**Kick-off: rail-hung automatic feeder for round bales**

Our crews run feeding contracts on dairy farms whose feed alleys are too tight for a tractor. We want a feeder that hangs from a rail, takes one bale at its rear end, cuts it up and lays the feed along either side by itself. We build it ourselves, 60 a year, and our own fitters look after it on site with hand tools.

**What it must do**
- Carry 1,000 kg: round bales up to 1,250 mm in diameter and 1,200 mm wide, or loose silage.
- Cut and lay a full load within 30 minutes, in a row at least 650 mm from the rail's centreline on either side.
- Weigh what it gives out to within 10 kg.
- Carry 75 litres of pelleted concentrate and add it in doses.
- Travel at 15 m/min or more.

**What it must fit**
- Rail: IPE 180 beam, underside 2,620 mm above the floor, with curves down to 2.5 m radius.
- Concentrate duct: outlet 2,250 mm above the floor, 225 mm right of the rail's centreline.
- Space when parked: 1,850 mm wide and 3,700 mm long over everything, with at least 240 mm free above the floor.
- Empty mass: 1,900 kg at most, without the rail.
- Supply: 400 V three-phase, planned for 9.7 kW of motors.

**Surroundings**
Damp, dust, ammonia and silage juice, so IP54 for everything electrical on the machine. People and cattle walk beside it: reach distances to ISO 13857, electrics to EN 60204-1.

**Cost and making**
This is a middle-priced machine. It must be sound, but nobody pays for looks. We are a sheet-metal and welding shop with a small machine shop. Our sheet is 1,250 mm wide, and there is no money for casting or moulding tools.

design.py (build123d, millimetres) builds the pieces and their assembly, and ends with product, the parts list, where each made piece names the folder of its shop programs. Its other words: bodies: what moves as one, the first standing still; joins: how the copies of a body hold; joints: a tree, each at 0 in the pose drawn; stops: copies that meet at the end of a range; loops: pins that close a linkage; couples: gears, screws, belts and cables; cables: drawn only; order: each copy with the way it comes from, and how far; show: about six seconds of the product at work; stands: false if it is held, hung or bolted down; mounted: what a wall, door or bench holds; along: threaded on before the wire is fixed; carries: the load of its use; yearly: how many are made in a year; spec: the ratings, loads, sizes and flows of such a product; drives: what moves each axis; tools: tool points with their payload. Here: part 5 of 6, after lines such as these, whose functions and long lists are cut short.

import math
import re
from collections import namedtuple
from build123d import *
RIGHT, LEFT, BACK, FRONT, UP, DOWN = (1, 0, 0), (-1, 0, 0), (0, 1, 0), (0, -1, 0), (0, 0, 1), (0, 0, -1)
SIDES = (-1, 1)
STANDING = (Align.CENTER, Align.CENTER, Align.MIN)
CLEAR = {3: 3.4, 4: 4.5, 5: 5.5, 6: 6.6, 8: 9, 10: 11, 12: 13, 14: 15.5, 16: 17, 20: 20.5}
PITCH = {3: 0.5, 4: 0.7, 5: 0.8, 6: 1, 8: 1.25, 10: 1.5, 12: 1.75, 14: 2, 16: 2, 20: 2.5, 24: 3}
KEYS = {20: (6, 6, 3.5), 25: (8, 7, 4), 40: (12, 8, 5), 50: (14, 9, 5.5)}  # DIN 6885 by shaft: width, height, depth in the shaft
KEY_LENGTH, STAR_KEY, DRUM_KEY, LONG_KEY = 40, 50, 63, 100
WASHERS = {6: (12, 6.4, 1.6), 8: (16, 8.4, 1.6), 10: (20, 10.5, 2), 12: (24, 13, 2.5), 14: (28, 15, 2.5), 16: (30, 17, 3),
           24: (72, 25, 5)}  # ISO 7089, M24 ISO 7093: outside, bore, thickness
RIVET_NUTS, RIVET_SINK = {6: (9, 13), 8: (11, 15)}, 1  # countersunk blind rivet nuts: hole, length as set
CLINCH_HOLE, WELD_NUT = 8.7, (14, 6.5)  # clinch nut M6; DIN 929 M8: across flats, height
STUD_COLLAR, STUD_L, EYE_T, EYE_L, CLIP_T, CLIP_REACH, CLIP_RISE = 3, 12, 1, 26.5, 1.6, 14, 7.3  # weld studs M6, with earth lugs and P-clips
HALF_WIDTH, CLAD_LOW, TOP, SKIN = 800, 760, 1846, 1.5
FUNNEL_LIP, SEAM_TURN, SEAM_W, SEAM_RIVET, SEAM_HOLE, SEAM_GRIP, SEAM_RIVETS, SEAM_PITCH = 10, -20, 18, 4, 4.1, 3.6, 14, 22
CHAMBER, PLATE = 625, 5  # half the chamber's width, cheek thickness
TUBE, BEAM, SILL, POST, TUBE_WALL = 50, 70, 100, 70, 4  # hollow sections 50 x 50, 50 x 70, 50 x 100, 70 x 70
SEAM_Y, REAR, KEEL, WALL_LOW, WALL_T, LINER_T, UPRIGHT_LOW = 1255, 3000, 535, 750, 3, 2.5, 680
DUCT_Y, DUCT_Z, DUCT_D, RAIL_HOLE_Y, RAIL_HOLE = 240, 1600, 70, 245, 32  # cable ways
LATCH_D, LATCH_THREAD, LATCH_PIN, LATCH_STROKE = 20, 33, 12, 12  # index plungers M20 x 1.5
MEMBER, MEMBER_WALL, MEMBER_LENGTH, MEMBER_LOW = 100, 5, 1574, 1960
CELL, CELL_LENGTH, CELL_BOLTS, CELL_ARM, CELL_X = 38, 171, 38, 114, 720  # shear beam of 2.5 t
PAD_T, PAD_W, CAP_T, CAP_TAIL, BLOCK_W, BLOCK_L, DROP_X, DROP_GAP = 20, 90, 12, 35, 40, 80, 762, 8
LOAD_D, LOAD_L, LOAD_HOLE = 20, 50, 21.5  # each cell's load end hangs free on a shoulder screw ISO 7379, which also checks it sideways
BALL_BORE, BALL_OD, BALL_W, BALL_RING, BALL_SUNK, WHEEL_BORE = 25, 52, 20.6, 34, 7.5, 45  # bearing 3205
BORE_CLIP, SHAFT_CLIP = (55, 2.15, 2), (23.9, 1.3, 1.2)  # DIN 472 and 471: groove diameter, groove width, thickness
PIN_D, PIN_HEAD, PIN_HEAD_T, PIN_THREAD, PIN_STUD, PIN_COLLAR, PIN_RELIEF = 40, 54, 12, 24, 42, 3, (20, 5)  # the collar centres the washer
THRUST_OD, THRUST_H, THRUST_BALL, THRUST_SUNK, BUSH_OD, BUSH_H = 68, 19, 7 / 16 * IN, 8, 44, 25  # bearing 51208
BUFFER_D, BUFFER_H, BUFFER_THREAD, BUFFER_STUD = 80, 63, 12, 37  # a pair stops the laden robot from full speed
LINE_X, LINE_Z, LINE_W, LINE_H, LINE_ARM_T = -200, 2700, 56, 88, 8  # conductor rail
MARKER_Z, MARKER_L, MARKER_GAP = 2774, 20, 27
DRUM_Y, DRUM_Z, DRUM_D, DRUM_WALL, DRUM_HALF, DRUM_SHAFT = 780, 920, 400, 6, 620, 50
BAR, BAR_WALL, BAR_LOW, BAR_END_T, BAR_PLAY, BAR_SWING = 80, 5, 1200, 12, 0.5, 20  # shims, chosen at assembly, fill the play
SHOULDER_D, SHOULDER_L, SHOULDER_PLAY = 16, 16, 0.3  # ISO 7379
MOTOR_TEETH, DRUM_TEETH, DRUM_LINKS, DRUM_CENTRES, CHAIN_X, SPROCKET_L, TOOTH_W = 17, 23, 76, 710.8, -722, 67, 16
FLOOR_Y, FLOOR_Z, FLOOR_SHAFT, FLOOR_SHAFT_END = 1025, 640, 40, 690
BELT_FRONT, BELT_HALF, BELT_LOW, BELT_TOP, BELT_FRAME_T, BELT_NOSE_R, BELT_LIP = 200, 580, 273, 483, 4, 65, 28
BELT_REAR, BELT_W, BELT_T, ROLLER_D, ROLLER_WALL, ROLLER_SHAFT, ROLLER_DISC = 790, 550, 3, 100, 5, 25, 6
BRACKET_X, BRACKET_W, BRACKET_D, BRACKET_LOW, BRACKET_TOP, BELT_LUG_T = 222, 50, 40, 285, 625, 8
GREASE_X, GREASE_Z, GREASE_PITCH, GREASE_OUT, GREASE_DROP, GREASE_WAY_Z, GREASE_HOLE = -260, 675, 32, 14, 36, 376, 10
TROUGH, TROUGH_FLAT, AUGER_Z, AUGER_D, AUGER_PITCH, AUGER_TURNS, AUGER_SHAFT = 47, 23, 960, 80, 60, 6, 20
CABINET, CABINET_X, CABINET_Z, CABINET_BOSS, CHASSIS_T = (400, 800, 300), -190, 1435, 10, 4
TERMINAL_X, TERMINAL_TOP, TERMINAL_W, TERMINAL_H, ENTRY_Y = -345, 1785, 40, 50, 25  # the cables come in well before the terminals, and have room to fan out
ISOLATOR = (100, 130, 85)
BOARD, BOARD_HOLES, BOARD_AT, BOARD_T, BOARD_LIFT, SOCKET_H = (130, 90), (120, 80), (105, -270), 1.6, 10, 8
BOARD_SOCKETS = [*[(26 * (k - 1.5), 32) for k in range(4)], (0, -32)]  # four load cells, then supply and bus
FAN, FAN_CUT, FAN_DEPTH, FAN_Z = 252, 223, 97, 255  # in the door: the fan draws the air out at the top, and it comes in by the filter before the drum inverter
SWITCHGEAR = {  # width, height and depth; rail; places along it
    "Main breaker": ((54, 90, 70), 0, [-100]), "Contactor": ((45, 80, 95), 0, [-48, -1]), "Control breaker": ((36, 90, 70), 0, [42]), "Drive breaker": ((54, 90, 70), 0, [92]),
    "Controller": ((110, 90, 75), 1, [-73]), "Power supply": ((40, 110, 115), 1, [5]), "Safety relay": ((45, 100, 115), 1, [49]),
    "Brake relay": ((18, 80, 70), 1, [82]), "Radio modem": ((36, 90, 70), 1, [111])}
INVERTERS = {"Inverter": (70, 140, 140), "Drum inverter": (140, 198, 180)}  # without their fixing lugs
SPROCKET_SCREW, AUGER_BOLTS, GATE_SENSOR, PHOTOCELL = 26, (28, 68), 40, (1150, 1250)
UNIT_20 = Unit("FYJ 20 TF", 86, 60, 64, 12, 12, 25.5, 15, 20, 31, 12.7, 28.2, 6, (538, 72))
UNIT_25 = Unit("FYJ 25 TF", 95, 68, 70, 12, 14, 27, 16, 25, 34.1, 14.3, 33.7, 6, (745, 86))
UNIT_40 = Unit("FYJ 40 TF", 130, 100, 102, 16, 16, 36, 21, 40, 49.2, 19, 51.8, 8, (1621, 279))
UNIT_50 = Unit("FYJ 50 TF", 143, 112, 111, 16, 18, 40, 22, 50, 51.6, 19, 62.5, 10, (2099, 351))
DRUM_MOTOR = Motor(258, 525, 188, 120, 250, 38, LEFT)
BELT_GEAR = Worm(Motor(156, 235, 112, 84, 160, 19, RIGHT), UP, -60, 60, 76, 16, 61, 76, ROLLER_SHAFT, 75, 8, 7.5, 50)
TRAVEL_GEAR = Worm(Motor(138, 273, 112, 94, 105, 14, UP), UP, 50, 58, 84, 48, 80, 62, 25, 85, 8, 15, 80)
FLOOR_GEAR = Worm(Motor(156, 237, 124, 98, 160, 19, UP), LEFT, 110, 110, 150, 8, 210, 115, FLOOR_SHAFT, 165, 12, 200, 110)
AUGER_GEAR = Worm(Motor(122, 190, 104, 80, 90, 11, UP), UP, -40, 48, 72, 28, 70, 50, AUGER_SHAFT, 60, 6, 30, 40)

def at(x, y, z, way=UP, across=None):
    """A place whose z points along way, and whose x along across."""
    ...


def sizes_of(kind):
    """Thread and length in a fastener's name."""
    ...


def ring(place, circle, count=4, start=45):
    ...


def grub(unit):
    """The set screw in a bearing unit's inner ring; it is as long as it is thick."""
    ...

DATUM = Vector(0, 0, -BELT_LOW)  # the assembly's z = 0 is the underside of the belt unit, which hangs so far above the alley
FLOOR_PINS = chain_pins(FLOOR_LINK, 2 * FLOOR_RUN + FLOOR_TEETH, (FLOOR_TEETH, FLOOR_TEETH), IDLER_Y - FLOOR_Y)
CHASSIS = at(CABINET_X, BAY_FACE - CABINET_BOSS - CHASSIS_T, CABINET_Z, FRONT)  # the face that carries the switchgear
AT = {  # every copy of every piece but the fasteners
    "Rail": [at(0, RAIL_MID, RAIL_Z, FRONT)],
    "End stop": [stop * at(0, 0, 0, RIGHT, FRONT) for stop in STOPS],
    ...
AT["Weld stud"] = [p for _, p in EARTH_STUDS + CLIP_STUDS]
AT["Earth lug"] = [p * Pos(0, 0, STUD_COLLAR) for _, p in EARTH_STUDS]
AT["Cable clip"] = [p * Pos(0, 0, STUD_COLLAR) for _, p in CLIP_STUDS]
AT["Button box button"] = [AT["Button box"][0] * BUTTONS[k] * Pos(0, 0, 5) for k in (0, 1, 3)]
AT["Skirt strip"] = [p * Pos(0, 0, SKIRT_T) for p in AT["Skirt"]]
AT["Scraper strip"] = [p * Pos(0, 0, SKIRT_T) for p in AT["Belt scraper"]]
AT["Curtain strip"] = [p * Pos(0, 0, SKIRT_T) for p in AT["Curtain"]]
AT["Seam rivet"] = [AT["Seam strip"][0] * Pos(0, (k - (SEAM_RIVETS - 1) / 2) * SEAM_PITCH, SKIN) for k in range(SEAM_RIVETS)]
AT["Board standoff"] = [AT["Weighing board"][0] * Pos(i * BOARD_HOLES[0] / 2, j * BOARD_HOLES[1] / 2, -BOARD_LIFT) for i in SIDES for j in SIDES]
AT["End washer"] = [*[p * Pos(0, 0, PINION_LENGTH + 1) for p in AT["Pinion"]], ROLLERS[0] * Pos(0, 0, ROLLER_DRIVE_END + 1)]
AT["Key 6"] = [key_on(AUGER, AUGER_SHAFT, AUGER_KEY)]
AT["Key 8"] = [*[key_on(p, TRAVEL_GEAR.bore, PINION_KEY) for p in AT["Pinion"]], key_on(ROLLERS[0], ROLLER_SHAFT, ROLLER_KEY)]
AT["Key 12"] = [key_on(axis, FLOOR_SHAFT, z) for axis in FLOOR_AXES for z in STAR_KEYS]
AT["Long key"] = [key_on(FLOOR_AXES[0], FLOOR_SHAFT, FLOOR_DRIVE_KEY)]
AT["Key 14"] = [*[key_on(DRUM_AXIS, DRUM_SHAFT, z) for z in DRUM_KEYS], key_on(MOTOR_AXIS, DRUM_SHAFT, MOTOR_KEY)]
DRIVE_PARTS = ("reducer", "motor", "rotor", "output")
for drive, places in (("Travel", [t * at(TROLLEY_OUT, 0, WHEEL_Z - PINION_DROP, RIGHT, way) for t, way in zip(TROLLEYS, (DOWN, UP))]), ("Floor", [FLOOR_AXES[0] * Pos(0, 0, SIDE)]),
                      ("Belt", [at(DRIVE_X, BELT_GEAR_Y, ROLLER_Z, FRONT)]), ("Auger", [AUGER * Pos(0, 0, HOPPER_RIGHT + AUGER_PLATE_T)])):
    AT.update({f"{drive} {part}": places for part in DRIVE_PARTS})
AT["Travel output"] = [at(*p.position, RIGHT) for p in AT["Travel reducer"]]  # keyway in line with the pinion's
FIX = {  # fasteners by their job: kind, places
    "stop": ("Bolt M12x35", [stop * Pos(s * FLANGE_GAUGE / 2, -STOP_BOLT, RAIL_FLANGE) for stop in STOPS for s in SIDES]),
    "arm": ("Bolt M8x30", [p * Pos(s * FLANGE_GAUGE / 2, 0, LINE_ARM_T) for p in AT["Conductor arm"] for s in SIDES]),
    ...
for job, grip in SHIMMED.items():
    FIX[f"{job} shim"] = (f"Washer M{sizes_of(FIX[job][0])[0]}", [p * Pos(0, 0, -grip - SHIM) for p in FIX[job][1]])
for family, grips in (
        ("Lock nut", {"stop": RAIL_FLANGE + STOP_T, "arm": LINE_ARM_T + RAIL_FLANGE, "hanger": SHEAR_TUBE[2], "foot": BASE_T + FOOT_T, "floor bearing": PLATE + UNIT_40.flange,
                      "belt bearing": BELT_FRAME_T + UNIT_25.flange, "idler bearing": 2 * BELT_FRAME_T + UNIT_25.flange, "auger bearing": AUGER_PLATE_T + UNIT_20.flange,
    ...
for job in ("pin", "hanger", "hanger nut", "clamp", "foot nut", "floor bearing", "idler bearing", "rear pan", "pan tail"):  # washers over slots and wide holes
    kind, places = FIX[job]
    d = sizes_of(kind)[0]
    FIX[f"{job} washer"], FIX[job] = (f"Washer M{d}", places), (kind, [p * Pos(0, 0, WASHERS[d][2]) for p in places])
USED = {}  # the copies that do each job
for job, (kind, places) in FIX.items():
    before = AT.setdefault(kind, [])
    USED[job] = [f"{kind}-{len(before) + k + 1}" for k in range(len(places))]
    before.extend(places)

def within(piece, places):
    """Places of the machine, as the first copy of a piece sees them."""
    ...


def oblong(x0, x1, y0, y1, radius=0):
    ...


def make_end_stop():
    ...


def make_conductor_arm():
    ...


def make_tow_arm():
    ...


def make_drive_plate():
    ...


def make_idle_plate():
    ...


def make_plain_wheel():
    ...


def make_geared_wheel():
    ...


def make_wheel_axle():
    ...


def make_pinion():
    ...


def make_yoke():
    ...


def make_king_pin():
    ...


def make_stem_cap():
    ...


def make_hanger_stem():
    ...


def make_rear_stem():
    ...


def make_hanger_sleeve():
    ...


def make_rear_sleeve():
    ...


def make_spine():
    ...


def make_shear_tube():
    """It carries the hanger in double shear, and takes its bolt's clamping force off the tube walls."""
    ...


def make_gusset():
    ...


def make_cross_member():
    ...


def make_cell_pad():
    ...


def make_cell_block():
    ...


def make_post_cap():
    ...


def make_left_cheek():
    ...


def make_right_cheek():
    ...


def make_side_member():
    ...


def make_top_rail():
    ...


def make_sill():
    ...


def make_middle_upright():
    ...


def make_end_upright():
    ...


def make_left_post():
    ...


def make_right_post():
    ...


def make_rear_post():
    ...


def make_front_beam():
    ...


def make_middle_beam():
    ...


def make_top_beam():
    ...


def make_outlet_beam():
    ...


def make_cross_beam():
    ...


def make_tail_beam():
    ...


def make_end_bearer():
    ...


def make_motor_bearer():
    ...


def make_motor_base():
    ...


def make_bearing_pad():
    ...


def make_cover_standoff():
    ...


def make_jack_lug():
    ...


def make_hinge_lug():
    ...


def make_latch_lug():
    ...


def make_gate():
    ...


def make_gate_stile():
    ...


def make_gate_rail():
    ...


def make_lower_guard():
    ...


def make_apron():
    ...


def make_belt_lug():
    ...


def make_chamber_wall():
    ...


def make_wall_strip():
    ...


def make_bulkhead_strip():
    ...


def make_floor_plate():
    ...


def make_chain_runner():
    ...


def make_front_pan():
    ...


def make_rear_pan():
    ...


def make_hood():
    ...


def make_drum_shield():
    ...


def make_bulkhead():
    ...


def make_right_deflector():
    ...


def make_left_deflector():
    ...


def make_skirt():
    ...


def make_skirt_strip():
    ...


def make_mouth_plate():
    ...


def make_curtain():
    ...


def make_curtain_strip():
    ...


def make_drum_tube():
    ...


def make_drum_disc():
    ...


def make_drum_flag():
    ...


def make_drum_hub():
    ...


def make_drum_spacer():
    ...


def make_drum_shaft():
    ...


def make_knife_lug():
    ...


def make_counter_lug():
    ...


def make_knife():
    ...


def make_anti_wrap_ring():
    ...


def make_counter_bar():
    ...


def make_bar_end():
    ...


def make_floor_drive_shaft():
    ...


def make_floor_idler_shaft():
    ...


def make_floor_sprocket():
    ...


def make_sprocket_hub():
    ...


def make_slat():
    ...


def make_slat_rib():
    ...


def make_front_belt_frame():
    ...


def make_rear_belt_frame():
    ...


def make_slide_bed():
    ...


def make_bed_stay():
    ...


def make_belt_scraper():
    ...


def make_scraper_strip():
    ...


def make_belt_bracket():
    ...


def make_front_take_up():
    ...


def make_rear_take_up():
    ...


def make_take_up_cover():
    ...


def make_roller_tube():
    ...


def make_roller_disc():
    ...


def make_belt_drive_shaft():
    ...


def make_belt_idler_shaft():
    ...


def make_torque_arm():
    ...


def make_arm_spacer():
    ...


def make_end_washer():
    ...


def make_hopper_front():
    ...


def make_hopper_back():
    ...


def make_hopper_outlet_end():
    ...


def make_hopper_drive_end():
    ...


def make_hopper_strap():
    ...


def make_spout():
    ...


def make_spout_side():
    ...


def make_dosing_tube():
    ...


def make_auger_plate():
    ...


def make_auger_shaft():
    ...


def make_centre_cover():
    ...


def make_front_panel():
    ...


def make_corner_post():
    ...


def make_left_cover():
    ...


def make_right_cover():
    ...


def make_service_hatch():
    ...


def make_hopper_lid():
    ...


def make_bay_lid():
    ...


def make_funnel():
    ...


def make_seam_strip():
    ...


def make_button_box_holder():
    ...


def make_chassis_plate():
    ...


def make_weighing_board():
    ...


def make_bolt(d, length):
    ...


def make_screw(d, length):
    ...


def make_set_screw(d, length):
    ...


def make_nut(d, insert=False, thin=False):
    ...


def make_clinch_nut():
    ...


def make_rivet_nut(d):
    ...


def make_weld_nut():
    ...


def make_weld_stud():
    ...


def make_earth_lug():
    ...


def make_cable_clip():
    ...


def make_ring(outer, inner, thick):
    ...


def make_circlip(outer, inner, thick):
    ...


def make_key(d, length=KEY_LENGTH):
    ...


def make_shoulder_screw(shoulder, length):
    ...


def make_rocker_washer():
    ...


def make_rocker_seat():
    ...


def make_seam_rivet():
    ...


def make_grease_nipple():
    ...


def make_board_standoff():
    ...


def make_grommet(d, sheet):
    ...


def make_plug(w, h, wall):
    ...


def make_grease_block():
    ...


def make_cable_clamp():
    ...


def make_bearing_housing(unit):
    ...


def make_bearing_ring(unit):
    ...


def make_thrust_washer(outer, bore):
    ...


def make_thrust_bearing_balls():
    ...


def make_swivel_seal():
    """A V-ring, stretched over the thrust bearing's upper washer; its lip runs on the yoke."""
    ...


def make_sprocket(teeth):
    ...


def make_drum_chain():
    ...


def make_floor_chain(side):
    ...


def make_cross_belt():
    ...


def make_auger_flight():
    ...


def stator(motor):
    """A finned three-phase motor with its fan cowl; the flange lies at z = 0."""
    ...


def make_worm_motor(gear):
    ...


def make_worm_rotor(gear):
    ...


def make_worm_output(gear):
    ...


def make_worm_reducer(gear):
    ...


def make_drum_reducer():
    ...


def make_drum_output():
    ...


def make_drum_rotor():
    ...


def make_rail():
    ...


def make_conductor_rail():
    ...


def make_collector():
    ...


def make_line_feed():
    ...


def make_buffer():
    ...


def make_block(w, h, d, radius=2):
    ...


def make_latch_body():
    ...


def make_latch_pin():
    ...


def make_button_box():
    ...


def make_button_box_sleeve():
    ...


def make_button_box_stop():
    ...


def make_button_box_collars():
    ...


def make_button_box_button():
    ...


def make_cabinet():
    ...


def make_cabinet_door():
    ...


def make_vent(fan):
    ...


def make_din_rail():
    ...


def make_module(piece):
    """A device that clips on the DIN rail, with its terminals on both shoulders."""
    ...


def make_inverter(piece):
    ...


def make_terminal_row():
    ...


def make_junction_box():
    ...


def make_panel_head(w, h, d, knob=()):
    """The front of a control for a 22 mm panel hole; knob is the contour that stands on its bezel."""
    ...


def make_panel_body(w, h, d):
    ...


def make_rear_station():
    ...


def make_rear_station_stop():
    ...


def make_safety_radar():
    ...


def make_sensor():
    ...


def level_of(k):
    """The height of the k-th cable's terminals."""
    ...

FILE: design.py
def port(piece, copy, x, level):
    """Where a lead that runs along the gap at that level meets the top or the bottom of a device."""
    middle, height = (CHASSIS.inverse() * AT[piece][copy]).position, (INVERTERS.get(piece) or SWITCHGEAR[piece][0])[1]
    return [(middle.X + x, level), (middle.X + x, middle.Y + math.copysign(height / 2, level - middle.Y))]


def jumper(*points):
    return (4, "body", *[(CHASSIS * Pos(*p)).position for p in points])


def off_terminal(k, level, *more):
    """From terminal k along the gap at that level."""
    x, y = TERMINAL_X - CABINET_X + TERMINAL_W / 2, level_of(k) - CABINET_Z
    return [(*p, 12 + 1.5 * k) for p in ((x, y), (x + 14, y), (x + 14, level), *more)]


def from_terminal(k, piece, copy, x, level):
    return jumper(*off_terminal(k, level, *port(piece, copy, x, level)))


def link(first, second, level, z):
    return jumper(*[(*p, z) for p in port(*first, level)[::-1] + port(*second, level)])


def bridge(first, first_level, second, second_level):
    """A lead that passes in front of the devices."""
    (a, start), (b, end) = port(*first, first_level), port(*second, second_level)
    return jumper((*start, 45), (*a, 45), (*a, 165), (*b, 165), (*b, 100), (*end, 100))


def to_board(k, run):
    """The last bend down into the weighing board's k-th socket."""
    x, y = BOARD_AT[0] + BOARD_SOCKETS[k][0], BOARD_AT[1] + BOARD_SOCKETS[k][1]
    return [(x, y + run, 40), (x, y, 40), (x, y, BOARD_LIFT + BOARD_T + SOCKET_H)]


CABINET_LEADS = [
    from_terminal(5, "Main breaker", 0, 12, 375), from_terminal(4, "Drum inverter", 0, 0, -125),
    *[from_terminal(k, "Inverter", n, x, 80 + 4 * n) for k, n, x in ((0, 0, 0), (8, 0, 10), (18, 1, 0), (20, 2, 0), (19, 3, 0))],
    *[from_terminal(k, "Brake relay", 0, x, 94) for k, x in ((0, -5), (8, 0), (4, 5))],
    *[from_terminal(k, "Controller", 0, -30 + 12 * n, 100) for n, k in enumerate((1, 2, 17, 21))],
    from_terminal(10, "Controller", 0, -40, 228), from_terminal(11, "Controller", 0, -20, 228), from_terminal(12, "Controller", 0, 0, 228),
    *[from_terminal(k, "Safety relay", 0, 6 * n - 18, 235) for n, k in enumerate((1, 3, 9, 13, 16, 23, 24))],
    *[jumper(*off_terminal(k, -112, (BOARD_AT[0] + BOARD_SOCKETS[n][0], -112)), *to_board(n, 50)) for n, k in enumerate((6, 14, 7, 15))],
    # 400 V
    link(("Main breaker", 0, 0), ("Contactor", 0, -6), 238, 40), link(("Contactor", 0, 0), ("Contactor", 1, 0), 362, 40), link(("Contactor", 1, 12), ("Drive breaker", 0, 0), 238, 46),
    link(("Main breaker", 0, -10), ("Control breaker", 0, 0), 368, 45), link(("Control breaker", 0, 0), ("Power supply", 0, 0), 238, 52),
    bridge(("Contactor", 1, 0), 240, ("Drum inverter", 0, 25), -110), *[bridge(("Drive breaker", 0, 8 * n - 18), 365, ("Inverter", n, 0), -110) for n in range(4)],
    jumper(*[(*p, 45) for p in (*port("Drive breaker", 0, 18, 365)[::-1], (170, 365), (170, 228), *port("Brake relay", 0, 0, 228))]),
    # 24 V, contactor coils, safe torque off, brakes, PLC outputs and bus
    *[link(("Power supply", 0, 0), (piece, 0, 0), 94, 30 + 6 * n) for n, piece in enumerate(("Controller", "Safety relay", "Radio modem"))],
    jumper(*[(*p, 80) for p in port("Power supply", 0, 10, 90)[::-1]], (150, 90, 80), (150, 90, 235), (150, FAN_Z, 235), (FAN_CUT / 2, FAN_Z, 235)),
    *[link(("Safety relay", 0, 0), ("Contactor", n, -12), 238, 60 + 6 * n) for n in range(2)],
    *[link(("Safety relay", 0, x), (piece, copy, to), 100, 60) for x, piece, copy, to in ((-18, "Inverter", 0, 25), (-12, "Inverter", 1, -10), (8, "Brake relay", 0, 5))],
    bridge(("Safety relay", 0, 16), 95, ("Drum inverter", 0, 50), -110),
    *[link(("Controller", 0, x), (piece, copy, 0), 100, 52) for x, piece, copy in ((45, "Inverter", 0), *[(-45, "Inverter", n) for n in (1, 2, 3)],
                                                                                  *[(45, piece, 0) for piece in ("Safety relay", "Brake relay", "Radio modem")])],
    bridge(("Controller", 0, -38), 100, ("Drum inverter", 0, -25), -110),
    jumper(*[(*p, 24) for p in port("Controller", 0, 40, 104)[::-1]], (187, 104, 24), (187, -345, 24), *to_board(4, -43)),  # 24 V and bus of the weighing board
]


def cable(d, far_body, *points, finish="dark grey rubber"):
    """Straights between the points, joined by bends of three and a half diameters' radius."""
    points = [Vector(p) + DATUM for p in points]
    ways = [(b - a).normalized() for a, b in zip(points, points[1:])]
    through = [(points[0], ways[0])]
    for p, a, b in zip(points[1:], ways, ways[1:]):
        if (reach := 3.5 * d * math.tan(math.radians(a.get_angle(b)) / 2)) > 0.5:
            through += [(q, way) for q, way in ((p - a * reach, a), (p + b * reach, b)) if (q - through[-1][0]).dot(way) > 0.5]
    if (points[-1] - through[-1][0]).dot(ways[-1]) < 0.5:
        through.pop()
    return {"d": d, "finish": finish, "through": [*[["body", p, way] for p, way in through], [far_body, points[-1], ways[-1]]]}


def make_load_cell():
    with BuildPart() as cell:
        extrude(oblong(-CELL / 2, CELL / 2, CELL_BOLTS - CELL_LENGTH, CELL_BOLTS, 2), CELL / 2, both=True)
        with Locations((0, CELL_BOLTS / 2), (0, -CELL_BOLTS / 2)):
            Hole(CLEAR[16] / 2)
        with Locations((0, -CELL_ARM)):
            Hole(LOAD_HOLE / 2)
        with Locations(*[at(s * CELL / 2, -66, 0, (s, 0, 0)) for s in SIDES]):
            Cylinder(13, 4, mode=Mode.SUBTRACT)  # welded covers over the strain gauges
        with Locations(at(0, CELL_BOLTS, 0, BACK)):
            Cylinder(7, 12, align=STANDING)
    return cell.part


def placed(shape, piece):
    return [shape.located(Pos(DATUM) * place) for place in AT[piece]]


if __name__ == "__main__":
    assembly = Compound(children=[
        *placed(make_rail(), "Rail"),  # Rail
        *placed(make_end_stop(), "End stop"),  # End stop
        *placed(make_buffer(), "Buffer"),  # Buffer
        *placed(make_conductor_arm(), "Conductor arm"),  # Conductor arm
        *placed(make_conductor_rail(), "Conductor rail"),  # Conductor rail
        *placed(make_plug(LINE_W, LINE_H, 5), "Line cap"),  # Line cap
        *placed(make_line_feed(), "Line feed"),  # Line feed
        *placed(make_block(40, 20, MARKER_L), "Rail marker"),  # Rail marker
        *placed(make_collector(), "Collector"),  # Collector
        *placed(make_tow_arm(), "Tow arm"),  # Tow arm
        *placed(make_drive_plate(), "Drive plate"),  # Drive plate
        *placed(make_idle_plate(), "Idle plate"),  # Idle plate
        *placed(make_geared_wheel(), "Geared wheel"),  # Geared wheel
        *placed(make_plain_wheel(), "Plain wheel"),  # Plain wheel
        *placed(make_wheel_axle(), "Wheel axle"),  # Wheel axle
        *placed(make_ring(BALL_RING, BALL_BORE, BALL_W), "Wheel bearing inner ring"),  # Wheel bearing inner ring
        *placed(make_ring(BALL_OD, BALL_RING + 0.1, BALL_W), "Wheel bearing outer ring"),  # Wheel bearing outer ring
        *placed(make_circlip(BORE_CLIP[0], BALL_OD - 6, BORE_CLIP[2]), "Bore circlip"),  # Bore circlip
        *placed(make_circlip(BALL_BORE + 5, SHAFT_CLIP[0], SHAFT_CLIP[2]), "Shaft circlip"),  # Shaft circlip
        *placed(make_pinion(), "Pinion"),  # Pinion
        *placed(make_yoke(), "Yoke"),  # Yoke
        *placed(make_ring(BUSH_OD, PIN_D, BUSH_H), "Yoke bush"),  # Yoke bush
        *placed(make_thrust_washer(THRUST_OD, PIN_D + 2), "Thrust bearing seat"),  # Thrust bearing seat
        *placed(make_thrust_bearing_balls(), "Thrust bearing balls"),  # Thrust bearing balls
        *placed(make_thrust_washer(THRUST_OD - 0.2, PIN_D), "Thrust bearing washer"),  # Thrust bearing washer
        *placed(make_swivel_seal(), "Swivel seal"),  # Swivel seal
        *placed(make_grease_nipple(), "Grease nipple"),  # Grease nipple
        *placed(make_king_pin(), "King pin"),  # King pin
        *placed(make_stem_cap(), "Stem cap"),  # Stem cap
        *placed(make_hanger_stem(), "Hanger stem"),  # Hanger stem
        *placed(make_hanger_sleeve(), "Hanger sleeve"),  # Hanger sleeve
        *placed(make_rear_stem(), "Rear stem"),  # Rear stem
        *placed(make_rear_sleeve(), "Rear sleeve"),  # Rear sleeve
        *placed(make_spine(), "Spine"),  # Spine
        *placed(make_shear_tube(), "Shear tube"),  # Shear tube
        *placed(make_gusset(), "Gusset"),  # Gusset
        *placed(make_cross_member(), "Cross member"),  # Cross member
        *placed(make_cell_pad(), "Cell pad"),  # Cell pad
        *placed(make_shoulder_screw(LOAD_D, LOAD_L), "Load screw"),  # Load screw
        *placed(make_rocker_washer(), "Rocker washer"),  # Rocker washer
        *placed(make_rocker_seat(), "Rocker seat"),  # Rocker seat
        *placed(make_load_cell(), "Load cell"),  # Load cell
        *placed(make_cell_block(), "Cell block"),  # Cell block
        *placed(make_post_cap(), "Post cap"),  # Post cap
        *placed(make_left_cheek(), "Left cheek"),  # Left cheek
        *placed(make_right_cheek(), "Right cheek"),  # Right cheek
        *placed(make_side_member(), "Side member"),  # Side member
        *placed(make_top_rail(), "Top rail"),  # Top rail
        *placed(make_sill(), "Sill"),  # Sill
        *placed(make_middle_upright(), "Middle upright"),  # Middle upright
        *placed(make_end_upright(), "End upright"),  # End upright
        *placed(make_left_post(), "Left post"),  # Left post
        *placed(make_right_post(), "Right post"),  # Right post
        *placed(make_rear_post(), "Rear post"),  # Rear post
        *placed(make_front_beam(), "Front beam"),  # Front beam
        *placed(make_middle_beam(), "Middle beam"),  # Middle beam
        *placed(make_top_beam(), "Top beam"),  # Top beam
        *placed(make_outlet_beam(), "Outlet beam"),  # Outlet beam
        *placed(make_cross_beam(), "Cross beam"),  # Cross beam
        *placed(make_tail_beam(), "Tail beam"),  # Tail beam
        *placed(make_end_bearer(), "End bearer"),  # End bearer
        *placed(make_motor_bearer(), "Motor bearer"),  # Motor bearer
        *placed(make_motor_base(), "Motor base"),  # Motor base
        *placed(make_bearing_pad(), "Bearing pad"),  # Bearing pad
        *placed(make_cover_standoff(), "Cover standoff"),  # Cover standoff
        *placed(make_jack_lug(), "Jack lug"),  # Jack lug
        *placed(make_hinge_lug(), "Hinge lug"),  # Hinge lug
        *placed(make_latch_lug(), "Latch lug"),  # Latch lug
        *placed(make_latch_body(), "Latch body"),  # Latch body
        *placed(make_latch_pin(), "Latch pin"),  # Latch pin
        *placed(make_gate(), "Gate"),  # Gate
        *placed(make_gate_stile(), "Gate stile"),  # Gate stile
        *placed(make_gate_rail(), "Gate rail"),  # Gate rail
        *placed(make_lower_guard(), "Lower guard"),  # Lower guard
        *placed(make_apron(), "Apron"),  # Apron
        *placed(make_belt_lug(), "Belt lug"),  # Belt lug
        *placed(make_chamber_wall(), "Chamber wall"),  # Chamber wall
        *placed(make_wall_strip(), "Wall strip"),  # Wall strip
        *placed(make_floor_plate(), "Floor plate"),  # Floor plate
        *placed(make_front_pan(), "Front pan"),  # Front pan
        *placed(make_rear_pan(), "Rear pan"),  # Rear pan
        *placed(make_chain_runner(), "Chain runner"),  # Chain runner
        *placed(make_hood(), "Hood"),  # Hood
        *placed(make_drum_shield(), "Drum shield"),  # Drum shield
        *placed(make_bulkhead_strip(), "Bulkhead strip"),  # Bulkhead strip
        *placed(make_bulkhead(), "Bulkhead"),  # Bulkhead
        *placed(make_left_deflector(), "Left deflector"),  # Left deflector
        *placed(make_right_deflector(), "Right deflector"),  # Right deflector
        *placed(make_skirt(), "Skirt"),  # Skirt
        *placed(make_mouth_plate(), "Mouth plate"),  # Mouth plate
        *placed(make_curtain(), "Curtain"),  # Curtain
        *placed(make_drum_tube(), "Drum tube"),  # Drum tube
        *placed(make_drum_disc(), "Drum disc"),  # Drum disc
        *placed(make_drum_hub(), "Drum hub"),  # Drum hub
        *placed(make_drum_spacer(), "Drum spacer"),  # Drum spacer
        *placed(make_drum_flag(), "Drum flag"),  # Drum flag
        *placed(make_drum_shaft(), "Drum shaft"),  # Drum shaft
        *placed(make_knife_lug(), "Knife lug"),  # Knife lug
        *placed(make_counter_lug(), "Counter lug"),  # Counter lug
        *placed(make_knife(), "Knife"),  # Knife
        *placed(make_anti_wrap_ring(), "Anti-wrap ring"),  # Anti-wrap ring
        *placed(make_counter_bar(), "Counter bar"),  # Counter bar
        *placed(make_bar_end(), "Bar end"),  # Bar end
        *placed(make_shoulder_screw(SHOULDER_D, SHOULDER_L), "Pivot screw"),  # Pivot screw
        *placed(make_ring(18, 12.1, BAR_PLAY), "Bar shim"),  # Bar shim
        *placed(make_bearing_housing(UNIT_50), "Drum bearing"),  # Drum bearing
        *placed(make_bearing_ring(UNIT_50), "Drum bearing ring"),  # Drum bearing ring
        *placed(make_drum_reducer(), "Drum reducer"),  # Drum reducer
        *placed(stator(DRUM_MOTOR), "Drum motor"),  # Drum motor
        *placed(make_drum_rotor(), "Drum rotor"),  # Drum rotor
        *placed(make_drum_output(), "Drum output"),  # Drum output
        *placed(make_sprocket(MOTOR_TEETH), "Motor sprocket"),  # Motor sprocket
        *placed(make_sprocket(DRUM_TEETH), "Drum sprocket"),  # Drum sprocket
        *placed(make_drum_chain(), "Drum chain"),  # Drum chain
        *placed(make_floor_drive_shaft(), "Floor drive shaft"),  # Floor drive shaft
        *placed(make_floor_idler_shaft(), "Floor idler shaft"),  # Floor idler shaft
        *placed(make_floor_sprocket(), "Floor sprocket"),  # Floor sprocket
        *placed(make_sprocket_hub(), "Sprocket hub"),  # Sprocket hub
        *placed(make_bearing_housing(UNIT_40), "Floor bearing"),  # Floor bearing
        *placed(make_bearing_ring(UNIT_40), "Floor bearing ring"),  # Floor bearing ring
        *placed(make_floor_chain(-1), "Left floor chain"),  # Left floor chain
        *placed(make_floor_chain(1), "Right floor chain"),  # Right floor chain
        *placed(make_slat(), "Slat"),  # Slat
        *placed(make_slat_rib(), "Slat rib"),  # Slat rib
        *placed(make_front_belt_frame(), "Front belt frame"),  # Front belt frame
        *placed(make_rear_belt_frame(), "Rear belt frame"),  # Rear belt frame
        *placed(make_slide_bed(), "Slide bed"),  # Slide bed
        *placed(make_belt_bracket(), "Belt bracket"),  # Belt bracket
        *placed(make_front_take_up(), "Front take-up"),  # Front take-up
        *placed(make_rear_take_up(), "Rear take-up"),  # Rear take-up
        *placed(make_take_up_cover(), "Take-up cover"),  # Take-up cover
        *placed(make_roller_tube(), "Roller tube"),  # Roller tube
        *placed(make_roller_disc(), "Roller disc"),  # Roller disc
        *placed(make_belt_drive_shaft(), "Belt drive shaft"),  # Belt drive shaft
        *placed(make_belt_idler_shaft(), "Belt idler shaft"),  # Belt idler shaft
        *placed(make_bearing_housing(UNIT_25), "Belt bearing"),  # Belt bearing
        *placed(make_bearing_ring(UNIT_25), "Belt bearing ring"),  # Belt bearing ring
        *placed(make_cross_belt(), "Cross belt"),  # Cross belt
        *placed(make_torque_arm(), "Torque arm"),  # Torque arm
        *placed(make_arm_spacer(), "Arm spacer"),  # Arm spacer
        *placed(make_bed_stay(), "Bed stay"),  # Bed stay
        *placed(make_belt_scraper(), "Belt scraper"),  # Belt scraper
        *placed(make_grommet(GREASE_HOLE, BELT_FRAME_T + WALL_T), "Line grommet"),  # Line grommet
        *placed(make_grease_block(), "Grease block"),  # Grease block
        *placed(make_plug(MEMBER, MEMBER, MEMBER_WALL), "Member plug"),  # Member plug
        *placed(make_plug(TUBE, TUBE, TUBE_WALL), "Upright plug"),  # Upright plug
        *placed(make_plug(BRACKET_W, BRACKET_D, TUBE_WALL), "Bracket plug"),  # Bracket plug
        *placed(make_junction_box(), "Junction box"),  # Junction box
        *placed(make_hopper_front(), "Hopper front"),  # Hopper front
        *placed(make_hopper_back(), "Hopper back"),  # Hopper back
        *placed(make_hopper_outlet_end(), "Hopper outlet end"),  # Hopper outlet end
        *placed(make_hopper_drive_end(), "Hopper drive end"),  # Hopper drive end
        *placed(make_hopper_strap(), "Hopper strap"),  # Hopper strap
        *placed(make_spout(), "Spout"),  # Spout
        *placed(make_spout_side(), "Spout side"),  # Spout side
        *placed(make_dosing_tube(), "Dosing tube"),  # Dosing tube
        *placed(make_auger_plate(), "Auger plate"),  # Auger plate
        *placed(make_auger_shaft(), "Auger shaft"),  # Auger shaft
        *placed(make_auger_flight(), "Auger flight"),  # Auger flight
        *placed(make_bearing_housing(UNIT_20), "Auger bearing"),  # Auger bearing
        *placed(make_bearing_ring(UNIT_20), "Auger bearing ring"),  # Auger bearing ring
        *placed(make_centre_cover(), "Centre cover"),  # Centre cover
        *placed(make_front_panel(), "Front panel"),  # Front panel
        *placed(make_corner_post(), "Corner post"),  # Corner post
        *placed(make_left_cover(), "Left cover"),  # Left cover
        *placed(make_right_cover(), "Right cover"),  # Right cover
        *placed(make_service_hatch(), "Service hatch"),  # Service hatch
        *placed(make_hopper_lid(), "Hopper lid"),  # Hopper lid
        *placed(make_bay_lid(), "Bay lid"),  # Bay lid
        *placed(make_funnel(), "Funnel"),  # Funnel
        *placed(make_seam_strip(), "Seam strip"),  # Seam strip
        *placed(make_seam_rivet(), "Seam rivet"),  # Seam rivet
        *placed(make_button_box_holder(), "Button box holder"),  # Button box holder
        *placed(make_button_box(), "Button box"),  # Button box
        *placed(make_button_box_sleeve(), "Button box sleeve"),  # Button box sleeve
        *placed(make_button_box_stop(), "Button box stop"),  # Button box stop
        *placed(make_button_box_collars(), "Button box collars"),  # Button box collars
        *placed(make_grommet(DUCT_D, PLATE), "Cheek grommet"),  # Cheek grommet
        *placed(make_grommet(RAIL_HOLE, TUBE_WALL), "Conduit grommet"),  # Conduit grommet
        *placed(make_cable_clamp(), "Cable clamp"),  # Cable clamp
        *placed(make_grommet(DUCT_D, SKIN), "Lid grommet"),  # Lid grommet
        *placed(make_cabinet(), "Cabinet"),  # Cabinet
        *placed(make_cabinet_door(), "Cabinet door"),  # Cabinet door
        *placed(make_vent(fan=True), "Cabinet fan"),  # Cabinet fan
        *placed(make_vent(fan=False), "Outlet filter"),  # Outlet filter
        *placed(make_chassis_plate(), "Chassis plate"),  # Chassis plate
        *placed(make_din_rail(), "DIN rail"),  # DIN rail
        *placed(make_module("Main breaker"), "Main breaker"),  # Main breaker
        *placed(make_module("Contactor"), "Contactor"),  # Contactor
        *placed(make_module("Control breaker"), "Control breaker"),  # Control breaker
        *placed(make_module("Drive breaker"), "Drive breaker"),  # Drive breaker
        *placed(make_module("Controller"), "Controller"),  # Controller
        *placed(make_module("Power supply"), "Power supply"),  # Power supply
        *placed(make_module("Safety relay"), "Safety relay"),  # Safety relay
        *placed(make_module("Brake relay"), "Brake relay"),  # Brake relay
        *placed(make_module("Radio modem"), "Radio modem"),  # Radio modem
        *placed(make_inverter("Inverter"), "Inverter"),  # Inverter
        *placed(make_inverter("Drum inverter"), "Drum inverter"),  # Drum inverter
        *placed(make_terminal_row(), "Terminal row"),  # Terminal row
        *placed(make_weighing_board(), "Weighing board"),  # Weighing board
        *placed(make_panel_head(163, 129, 17), "Touch screen"),  # Touch screen
        *placed(make_panel_head(66, 66, 6, [(50, 6), (46, 16), (20, 16), (18, 30)]), "Isolator knob"),  # Isolator knob
        *placed(make_panel_head(30, 30, 8, [(20, 8), (20, 16), (40, 16), (40, 24), (30, 30)]), "Stop button"),  # Stop button
        *placed(make_panel_head(30, 30, 4, [(28, 4), (26, 14)]), "Horn"),  # Horn
        *placed(make_panel_body(118, 80, 40), "Screen module"),  # Screen module
        *placed(make_panel_body(*ISOLATOR), "Isolator body"),  # Isolator body
        *placed(make_panel_body(30, 40, 45), "Contact block"),  # Contact block
        *placed(make_panel_body(30, 30, 45), "Horn body"),  # Horn body
        *placed(make_rear_station(), "Rear station"),  # Rear station
        *placed(make_rear_station_stop(), "Rear station stop"),  # Rear station stop
        *placed(make_safety_radar(), "Safety radar"),  # Safety radar
        *placed(make_sensor(), "Tooth sensor"),  # Tooth sensor
        *placed(make_sensor(), "Marker sensor"),  # Marker sensor
        *placed(make_sensor(), "Drum sensor"),  # Drum sensor
        *placed(make_sensor(), "Gate sensor"),  # Gate sensor
        *placed(make_sensor(), "Photocell"),  # Photocell
        *placed(make_weld_stud(), "Weld stud"),  # Weld stud
        *placed(make_earth_lug(), "Earth lug"),  # Earth lug
        *placed(make_cable_clip(), "Cable clip"),  # Cable clip
        *placed(make_button_box_button(), "Button box button"),  # Button box button
        *placed(make_skirt_strip(), "Skirt strip"),  # Skirt strip
        *placed(make_scraper_strip(), "Scraper strip"),  # Scraper strip
        *placed(make_curtain_strip(), "Curtain strip"),  # Curtain strip
        *placed(make_board_standoff(), "Board standoff"),  # Board standoff
        *placed(make_end_washer(), "End washer"),  # End washer
        *placed(make_key(AUGER_SHAFT), "Key 6"),  # Key 6
        *placed(make_key(ROLLER_SHAFT), "Key 8"),  # Key 8
        *placed(make_key(FLOOR_SHAFT, STAR_KEY), "Key 12"),  # Key 12
        *placed(make_key(FLOOR_SHAFT, LONG_KEY), "Long key"),  # Long key
        *placed(make_key(DRUM_SHAFT, DRUM_KEY), "Key 14"),  # Key 14
        *placed(make_worm_reducer(TRAVEL_GEAR), "Travel reducer"),  # Travel reducer
        *placed(make_worm_motor(TRAVEL_GEAR), "Travel motor"),  # Travel motor
        *placed(make_worm_rotor(TRAVEL_GEAR), "Travel rotor"),  # Travel rotor
        *placed(make_worm_output(TRAVEL_GEAR), "Travel output"),  # Travel output
        *placed(make_worm_reducer(FLOOR_GEAR), "Floor reducer"),  # Floor reducer
        *placed(make_worm_motor(FLOOR_GEAR), "Floor motor"),  # Floor motor
        *placed(make_worm_rotor(FLOOR_GEAR), "Floor rotor"),  # Floor rotor
        *placed(make_worm_output(FLOOR_GEAR), "Floor output"),  # Floor output
        *placed(make_worm_reducer(BELT_GEAR), "Belt reducer"),  # Belt reducer
        *placed(make_worm_motor(BELT_GEAR), "Belt motor"),  # Belt motor
        *placed(make_worm_rotor(BELT_GEAR), "Belt rotor"),  # Belt rotor
        *placed(make_worm_output(BELT_GEAR), "Belt output"),  # Belt output
        *placed(make_worm_reducer(AUGER_GEAR), "Auger reducer"),  # Auger reducer
        *placed(make_worm_motor(AUGER_GEAR), "Auger motor"),  # Auger motor
        *placed(make_worm_rotor(AUGER_GEAR), "Auger rotor"),  # Auger rotor
        *placed(make_worm_output(AUGER_GEAR), "Auger output"),  # Auger output
        *placed(make_bolt(12, 35), "Bolt M12x35"),  # Bolt M12x35
        *placed(make_bolt(8, 30), "Bolt M8x30"),  # Bolt M8x30
        *placed(make_bolt(8, 16), "Bolt M8x16"),  # Bolt M8x16
        *placed(make_bolt(8, 20), "Bolt M8x20"),  # Bolt M8x20
        *placed(make_nut(20, insert=True), "Lock nut M20"),  # Lock nut M20
        *placed(make_bolt(16, 35), "Bolt M16x35"),  # Bolt M16x35

        *placed(make_bolt(8, 20), "Patch bolt M8x20"),  # Patch bolt M8x20
        *placed(make_nut(24, insert=True), "Lock nut M24"),  # Lock nut M24
        *placed(make_bolt(16, 130), "Bolt M16x130"),  # Bolt M16x130
        *placed(make_bolt(16, 60), "Bolt M16x60"),  # Bolt M16x60
        *placed(make_bolt(16, 120), "Bolt M16x120"),  # Bolt M16x120
        *placed(make_nut(16), "Nut M16"),  # Nut M16
        *placed(make_screw(6, 16), "Screw M6x16"),  # Screw M6x16
        *placed(make_screw(8, 20), "Screw M8x20"),  # Screw M8x20
        *placed(make_bolt(8, 12), "Patch bolt M8x12"),  # Patch bolt M8x12
        *placed(make_bolt(12, 30), "Patch bolt M12x30"),  # Patch bolt M12x30
        *placed(make_bolt(12, 20), "Bolt M12x20"),  # Bolt M12x20
        *placed(make_bolt(14, 35), "Bolt M14x35"),  # Bolt M14x35
        *placed(make_set_screw(10, 10), "Set screw M10x10"),  # Set screw M10x10
        *placed(make_bolt(16, 65), "Bolt M16x65"),  # Bolt M16x65
        *placed(make_set_screw(10, 20), "Set screw M10x20"),  # Set screw M10x20
        *placed(make_set_screw(8, 12), "Set screw M8x12"),  # Set screw M8x12
        *placed(make_bolt(14, 45), "Bolt M14x45"),  # Bolt M14x45
        *placed(make_set_screw(8, 8), "Set screw M8x8"),  # Set screw M8x8
        *placed(make_bolt(12, 80), "Bolt M12x80"),  # Bolt M12x80
        *placed(make_nut(12), "Nut M12"),  # Nut M12
        *placed(make_screw(8, 16), "Patch screw M8x16"),  # Patch screw M8x16
        *placed(make_bolt(8, 25), "Bolt M8x25"),  # Bolt M8x25
        *placed(make_bolt(10, 35), "Bolt M10x35"),  # Bolt M10x35
        *placed(make_bolt(10, 40), "Bolt M10x40"),  # Bolt M10x40
        *placed(make_set_screw(6, 6), "Set screw M6x6"),  # Set screw M6x6
        *placed(make_bolt(12, 110), "Bolt M12x110"),  # Bolt M12x110
        *placed(make_screw(6, 10), "Screw M6x10"),  # Screw M6x10
        *placed(make_screw(8, 16), "Screw M8x16"),  # Screw M8x16
        *placed(make_bolt(10, 70), "Bolt M10x70"),  # Bolt M10x70
        *placed(make_screw(6, 35), "Screw M6x35"),  # Screw M6x35
        *placed(make_screw(4, 8), "Screw M4x8"),  # Screw M4x8
        *placed(make_bolt(6, 16), "Bolt M6x16"),  # Bolt M6x16
        *placed(make_screw(6, 20), "Screw M6x20"),  # Screw M6x20
        *placed(make_screw(3, 6), "Screw M3x6"),  # Screw M3x6
        *placed(make_nut(12, thin=True), "Thin nut M12"),  # Thin nut M12
        *placed(make_nut(20, thin=True), "Thin nut M20"),  # Thin nut M20
        *placed(make_nut(12, thin=True), "Jam nut M12"),  # Jam nut M12
        *placed(make_nut(8, insert=True), "Lock nut M8"),  # Lock nut M8
        *placed(make_nut(6, insert=True), "Lock nut M6"),  # Lock nut M6
        *placed(make_nut(12, insert=True), "Lock nut M12"),  # Lock nut M12
        *placed(make_nut(16, insert=True), "Lock nut M16"),  # Lock nut M16
        *placed(make_nut(14, insert=True), "Lock nut M14"),  # Lock nut M14
        *placed(make_nut(10, insert=True), "Lock nut M10"),  # Lock nut M10
        *placed(make_clinch_nut(), "Clinch nut M6"),  # Clinch nut M6
        *placed(make_rivet_nut(6), "Rivet nut M6"),  # Rivet nut M6
        *placed(make_rivet_nut(8), "Rivet nut M8"),  # Rivet nut M8
        *placed(make_weld_nut(), "Weld nut M8"),  # Weld nut M8
        *placed(make_ring(*WASHERS[24]), "Washer M24"),  # Washer M24
        *placed(make_ring(*WASHERS[16]), "Washer M16"),  # Washer M16
        *placed(make_ring(*WASHERS[12]), "Washer M12"),  # Washer M12
        *placed(make_ring(*WASHERS[14]), "Washer M14"),  # Washer M14
        *placed(make_ring(*WASHERS[10]), "Washer M10"),  # Washer M10
        *placed(make_ring(*WASHERS[8]), "Washer M8"),  # Washer M8
        *placed(make_ring(*WASHERS[6]), "Washer M6"),  # Washer M6
    ])


def n(piece, *numbers):
    """The names of these copies of a piece, or of all."""
    return [f"{piece}-{k}" for k in numbers or range(1, len(AT[piece]) + 1)]


def every(*pieces):
    return [name for piece in pieces for name in n(piece)]


def share(names, k, parts=2):
    """The k-th of so many equal shares of the names."""
    return names[k * len(names) // parts:(k + 1) * len(names) // parts]


def place_of(name):
    piece, _, number = name.rpartition("-")
    return AT[piece][int(number) - 1]


def on_side(s, names):
    return [name for name in names if s * place_of(name).position.X > 0]


def put(names, way=None, travel=200, **more):
    return {"put": [names] if isinstance(names, str) else names, **({"from": way, "travel": travel} if way else {}), **more}


def along(names, local, travel):
    """Steps that bring each copy in along that axis of its own."""
    ways = {}
    for name in names:
        way = (place_of(name) * Pos(*local)).position - place_of(name).position
        ways.setdefault(tuple(round(v, 5) + 0.0 for v in way), []).append(name)
    return [put(copies, way, travel) for way, copies in ways.items()]


def fit(*jobs, only=lambda names: names, then=()):
    """Steps that run in the fasteners of these jobs; then is the rest of the way out of a tight place."""
    steps = [step for job in jobs for step in along(only(USED[job]), UP, sizes_of(FIX[job][0])[-1] * (1 if "x" in FIX[job][0] else 2) + 4)]
    return [put(step["put"], path=[Vector(step["from"]) * step["travel"], *then]) for step in steps] if then else steps


def singly(steps):
    """The same steps, for one copy after the other."""
    return [{**step, "put": [name]} for step in steps for name in step["put"]]


def shims(job):
    """Steps that push this job's shims in from the side."""
    return singly(along(USED[f"{job} shim"], RIGHT, 40))


def group(name, *steps):
    return {"group": name, "steps": list(steps)}


def joined(how, firsts, seconds):
    """Each of the firsts to its share of the seconds."""
    return [[first, seconds[k * len(seconds) // len(firsts)], how] for k, first in enumerate(firsts)]


def hinge(name, on, place, **more):
    return {"name": name, "type": "hinge", "on": on, "moves": name, "at": place.position + DATUM, "axis": place.z_axis.direction, **more}


def thread(male, d, place, depth, pitch=None):
    return {"male": male, "d": d, "pitch": pitch or PITCH[d], "from": place.position, "to": (place * Pos(0, 0, depth)).position}


# ---- Pieces
BLACK, GREY, ZINC, BRIGHT = "#26272a paint", "#55524e paint", "zinc steel", "stainless steel"
S235, S355, C45, INOX = "mild steel S235", "structural steel S355", "steel C45", "stainless steel 304"
MADE = [
    (S235, BLACK, "Left cheek, Right cheek, Side member, Top rail, Sill, Middle upright, End upright, Left post, Right post, Rear post, Front beam, Middle beam, "
                  "Top beam, Outlet beam, Cross beam, Tail beam, End bearer, Motor bearer, Motor base, Bearing pad, Cover standoff, Jack lug, Hinge lug, Latch lug, Apron, Belt lug, "
                  "Gate, Front belt frame, Rear belt frame, Belt bracket, Front take-up, Rear take-up, Take-up cover, Torque arm"),
    (S355, BLACK, "Post cap, Cell block, Gate stile, Gate rail"),
    (S235, "#45474d paint", "Corner post"),
    (S355, GREY, "Cross member, Cell pad, Gusset, Spine"),
    (S355, "#8b867f paint", "Hanger sleeve, Rear sleeve, Drive plate, Idle plate, Yoke"),
    (S235, "#a8402f paint", "Drum tube, Drum disc, Drum flag, Knife lug, Counter bar, Counter lug, Bar end, End stop"),
    (S355, ZINC, "King pin, Stem cap, Hanger stem, Rear stem, Shear tube, Slat, Slat rib, Floor sprocket, Sprocket hub, Belt drive shaft, Belt idler shaft, Auger shaft, Drum hub"),
    (S235, ZINC, "Conductor arm, Tow arm, Anti-wrap ring, Roller tube, Roller disc, Arm spacer, End washer, Drum spacer, Chassis plate"),
    (C45, ZINC, "Wheel axle, Drum shaft, Floor drive shaft, Floor idler shaft"),
    ("alloy steel 42CrMo4", "blackened steel", "Plain wheel, Geared wheel, Pinion, Knife"),
    (INOX, BRIGHT, "Chamber wall, Floor plate, Front pan, Rear pan, Chain runner, Hood, Lower guard, Drum shield, Left deflector, Right deflector, Bulkhead, "
                   "Wall strip, Bulkhead strip, Mouth plate, Skirt strip, Curtain strip, Scraper strip, Slide bed, Bed stay, Hopper front, Hopper back, Hopper outlet end, Hopper drive end, "
                   "Hopper strap, Spout, Spout side, Dosing tube, Auger plate, Centre cover, Front panel, Left cover, Right cover, Service hatch, Hopper lid, Bay lid, Button box holder"),
    ("aluminium 5052-H32", "#a9aeb8 paint", "Funnel, Seam strip"),
    ("rubber EPDM", "black rubber", "Skirt, Curtain, Belt scraper"),
    ("FR4", "green", "Weighing board"),
]
PIECES = {name: {"folder": re.sub(r"\W", "_", name.lower()), "material": material, "finish": finish} for material, finish, names in MADE for name in names.split(", ")}


def buy(piece, what, material, finish, grams, *threads):
    PIECES[piece] = {"bought": what, "material": material, "finish": finish, "grams": grams, **({"threads": list(threads)} if threads else {})}


PIECES["Cell pad"]["threads"] = [thread(False, 16, Pos(x, 0, 0), PAD_T) for x in (0, DROP_X - CELL_X)]
STANDARD = {"Bolt": "ISO4017", "Screw": "ISO7380", "Set screw": "ISO4026", "Nut": "ISO4032", "Lock nut": "ISO7040", "Jam nut": "ISO4035", "Washer": "ISO7089", "Clinch nut": "CLINCH"}
for kind, _ in FIX.values():
    (family, _, size), (d, *length) = kind.rpartition(" "), sizes_of(kind)
    if family in STANDARD:
        PIECES[kind] = {"bought": f"{STANDARD[family]} {size}"}
    elif family == "Thin nut":
        PIECES[kind] = {"bought": f"ISO4035 {size}x{1.5 if d == LATCH_D else 1}"}
    elif family == "Rivet nut":
        buy(kind, f"blind rivet nut {size}, countersunk head, wall 3 to 5.5", "steel", ZINC, d - 2, thread(False, d, Pos(0, 0, -RIVET_NUTS[d][1]), d))
    elif family == "Weld nut":
        buy(kind, f"hexagon weld nut DIN 929 {size}", S235, ZINC, 5, thread(False, d, Location(), WELD_NUT[1]))
    else:
        head = "hexagon bolt" if family == "Patch bolt" else "button head socket screw"
        buy(kind, f"{head} M{d} x {length[0]}, class 8.8, with thread-locking patch DIN 267-28", "steel", ZINC, round(d * d * (length[0] + 2 * d) / 170), thread(True, d, Location(), -length[0]))
PIECES["Clinch nut M6"].update(material="hardened stainless steel", finish=BRIGHT)  # the kind that is sold for stainless sheet to 90 HRB
buy("Washer M24", "large washer ISO 7093, 25 x 72 x 5", "steel", ZINC, 140)
buy("Bar shim", "shim ring 12 x 18 x 0.5, steel, DIN 988", "steel", "bright steel", 0.6)
buy("Weld stud", "weld stud M6 x 12 with contact collar", "stainless steel 304", BRIGHT, 5, thread(True, 6, Pos(0, 0, STUD_COLLAR), STUD_L))
buy("Earth lug", "insulated crimp eye DIN 46237 6-6", "copper", "zinc steel", 2)
buy("Cable clip", "rubber-lined steel retaining band DIN 3016 D1 10 x 15", "steel", ZINC, 8)
for piece, d, length in (("Key 6", 20, KEY_LENGTH), ("Key 8", 25, KEY_LENGTH), ("Key 12", 40, STAR_KEY), ("Long key", 40, LONG_KEY), ("Key 14", 50, DRUM_KEY)):
    buy(piece, f"parallel key DIN6885 A {KEYS[d][0]} x {KEYS[d][1]} x {length}, steel C45", C45, "bright steel", round(KEYS[d][0] * KEYS[d][1] * length * 0.0075))
for name, unit in (("Drum", UNIT_50), ("Floor", UNIT_40), ("Belt", UNIT_25), ("Auger", UNIT_20)):
    what = f"square flanged ball bearing unit {unit.name}, sealed, bore {unit.bore}"
    buy(f"{name} bearing", what, "cast iron", "#3d5a48 paint", unit.grams[0])
    buy(f"{name} bearing ring", what, "bearing steel 100Cr6", "bright steel", unit.grams[1], thread(False, unit.grub, grub(unit), -unit.grub))
for name, gear, what, grams in (
        ("Travel", TRAVEL_GEAR, "brake motor IEC 71, 400 V 0.37 kW 1370 rpm, spring brake 4 N m, on worm reducer 50 with output flange, 15:1, IP55", (3400, 6300, 1900, 700)),
        ("Floor", FLOOR_GEAR, "motor IEC 80, 400 V 0.75 kW 1400 rpm, on helical-worm reducer 110, 200:1, IP55", (30000, 7000, 4000, 8000)),
        ("Belt", BELT_GEAR, "motor IEC 80, 400 V 0.55 kW 1400 rpm, on worm reducer 60, 7.5:1, IP55", (3600, 6300, 2400, 1000)),
        ("Auger", AUGER_GEAR, "motor IEC 63, 400 V 0.18 kW 1350 rpm, on worm reducer 40, 30:1, IP55", (1800, 3200, 1200, 400))):
    buy(f"{name} reducer", what, "cast iron" if gear is FLOOR_GEAR else "aluminium", "#a4a8ad paint", grams[0],
        *[thread(False, gear.thread, p, 2 * gear.thread) for p in ring(Location(), gear.circle) if gear is not TRAVEL_GEAR])
    buy(f"{name} motor", what, "aluminium", "#a4a8ad paint", grams[1])
    buy(f"{name} rotor", what, "steel", "steel", grams[2])
    buy(f"{name} output", what, "steel", "steel", grams[3])
for part, material, finish, grams in zip(DRIVE_PARTS, ("cast iron", "aluminium", "steel", "steel"), ("#a4a8ad paint",) * 2 + ("steel",) * 2, (32000, 43000, 14000, 11000)):
    buy(f"Drum {part}", "brake motor IEC 132M, 400 V 7.5 kW 1450 rpm, spring brake 60 N m, on foot-mounted helical gearbox 3.7:1, IP55", material, finish, grams)
for piece, teeth, grams in (("Motor sprocket", MOTOR_TEETH, 3500), ("Drum sprocket", DRUM_TEETH, 5000)):
    buy(piece, f"sprocket 16B-1, {teeth} teeth, bore 50, keyway 14, hardened teeth", C45, "blackened steel", grams, thread(False, 10, at(0, DRUM_SHAFT / 2, SPROCKET_SCREW, BACK), 23))
buy("Drum chain", f"roller chain 16B-1, simplex, {DRUM_LINKS} pitches", "steel", "grey steel", 5400)
for side in ("Left", "Right"):
    buy(f"{side} floor chain", f"conveyor roller chain 216B, {len(FLOOR_PINS)} pitches, {side.lower()}-hand A1 attachments", "steel", "grey steel", 7800)
buy("Cross belt", f"two-ply rubber conveyor belt {BELT_W} x {BELT_T}, 2204 long, with steel lacing", "rubber", "black rubber", 4400)  # inside length; the take-ups tension it
buy("Auger flight", "helicoid auger flighting 80 x 20, pitch 60", S235, ZINC, 550)
buy("Wheel bearing inner ring", "double-row ball bearing 3205-2RS/C3, 25 x 52 x 20.6", "bearing steel 100Cr6", "bright steel", 60)
buy("Wheel bearing outer ring", "double-row ball bearing 3205-2RS/C3, 25 x 52 x 20.6", "bearing steel 100Cr6", "bright steel", 120)
for part, grams in (("seat", 104), ("balls", 70), ("washer", 106)):
    buy(f"Thrust bearing {part}", "thrust ball bearing 51208, 40 x 68 x 19", "bearing steel 100Cr6", "ground steel", grams)
buy("Yoke bush", "wrapped plain bush 40 x 44 x 25", "bronze", "bronze", 53)
buy("Bore circlip", "bore circlip DIN 472 52 x 2, groove 55 x 2.15", "spring steel", "blackened spring steel", 9)
buy("Shaft circlip", "shaft circlip DIN 471 25 x 1.2, groove 23.9 x 1.3", "spring steel", "blackened spring steel", 2)
PIECES["Bore circlip"]["flexible"] = PIECES["Shaft circlip"]["flexible"] = True
buy("Pivot screw", "shoulder screw ISO 7379 16 x 16, M12, zinc flake", "steel", "grey steel", 75, thread(True, 12, Location(), -18))
buy("Load screw", "shoulder screw ISO 7379 20 x 50, M16, 12.9, zinc flake", "steel", "grey steel", 225, thread(True, 16, Location(), -22))
buy("Rocker washer", "spherical washer DIN 6319 C 21, hardened", "steel", ZINC, 23)
buy("Rocker seat", "conical seat washer DIN 6319 D 23.2, hardened", "steel", ZINC, 26)
buy("Swivel seal", "V-ring seal VS-70, NBR", "rubber NBR", "black rubber", 9)
buy("Grease nipple", "stainless cone grease nipple M6 to DIN 71412", "stainless steel 304", BRIGHT, 3, thread(True, 6, Location(), -5.5))
PIECES["Seam rivet"] = {"bought": f"RIVET {SEAM_RIVET}x{SEAM_GRIP}", "material": "aluminium", "finish": "aluminium"}
buy("Latch body", "index plunger M20x1.5, pin 12, travel 12, with rest position", "steel", ZINC, 66, thread(True, LATCH_D, Location(), -LATCH_THREAD, 1.5))
buy("Latch pin", "index plunger M20x1.5, pin 12, travel 12, with rest position", "steel", "black plastic", 66)
buy("Rail", "rail beam IPE 180, S355, 6 m, primed and drilled", S355, "#9c4a3c paint", 112800)
buy("Conductor rail", "enclosed conductor rail, 5 copper bars (three phases, two earth), 400 V 50 A, 6 m, with hangers", "PVC", "#8d8f8c plastic", 13000,
    *[thread(False, 8, p, -11) for p in within("Conductor rail", [p * Pos(LINE_X, 0, 0) for p in AT["Conductor arm"]])])
buy("Collector", "current collector trolley for three phases and two earth brushes, 400 V 40 A, with towing pin and cable gland", "PA6", "#b9b6ad plastic", 900)
buy("Line cap", "push-in end cap for the conductor rail", "LDPE", "#8d8f8c plastic", 30)
buy("Line feed", "push-in end feed box for the conductor rail, 5 poles, 400 V 50 A", "PVC", "#8d8f8c plastic", 350)
buy("Buffer", f"rubber buffer {BUFFER_D} x {BUFFER_H} with stud M{BUFFER_THREAD}, 70 Shore A, 400 J", "rubber", "black rubber", 520, thread(True, BUFFER_THREAD, Location(), -BUFFER_STUD))
buy("Rail marker", "block magnet 40 x 20 x 20, epoxy-coated", "neodymium magnet", "black plastic", 120)
buy("Load cell", "shear beam load cell 2.5 t, 1000 ohm, 2 mV/V, class C3, IP68", "stainless steel", BRIGHT, 1700)
for part, finish, grams in (("", "#f0c11c plastic", 420), (" sleeve", "#a8a49b rubber", 60), (" stop", "#d0301f plastic", 25), (" collars", "black plastic", 40), (" button", "white plastic", 5)):
    buy(f"Button box{part}", "pendant control station with emergency stop (2 NC) and three buttons, 24 V, IP65", "PP", finish, grams)
buy("Cheek grommet", "rubber grommet for a 70 hole in 5 sheet", "rubber", "black rubber", 12)
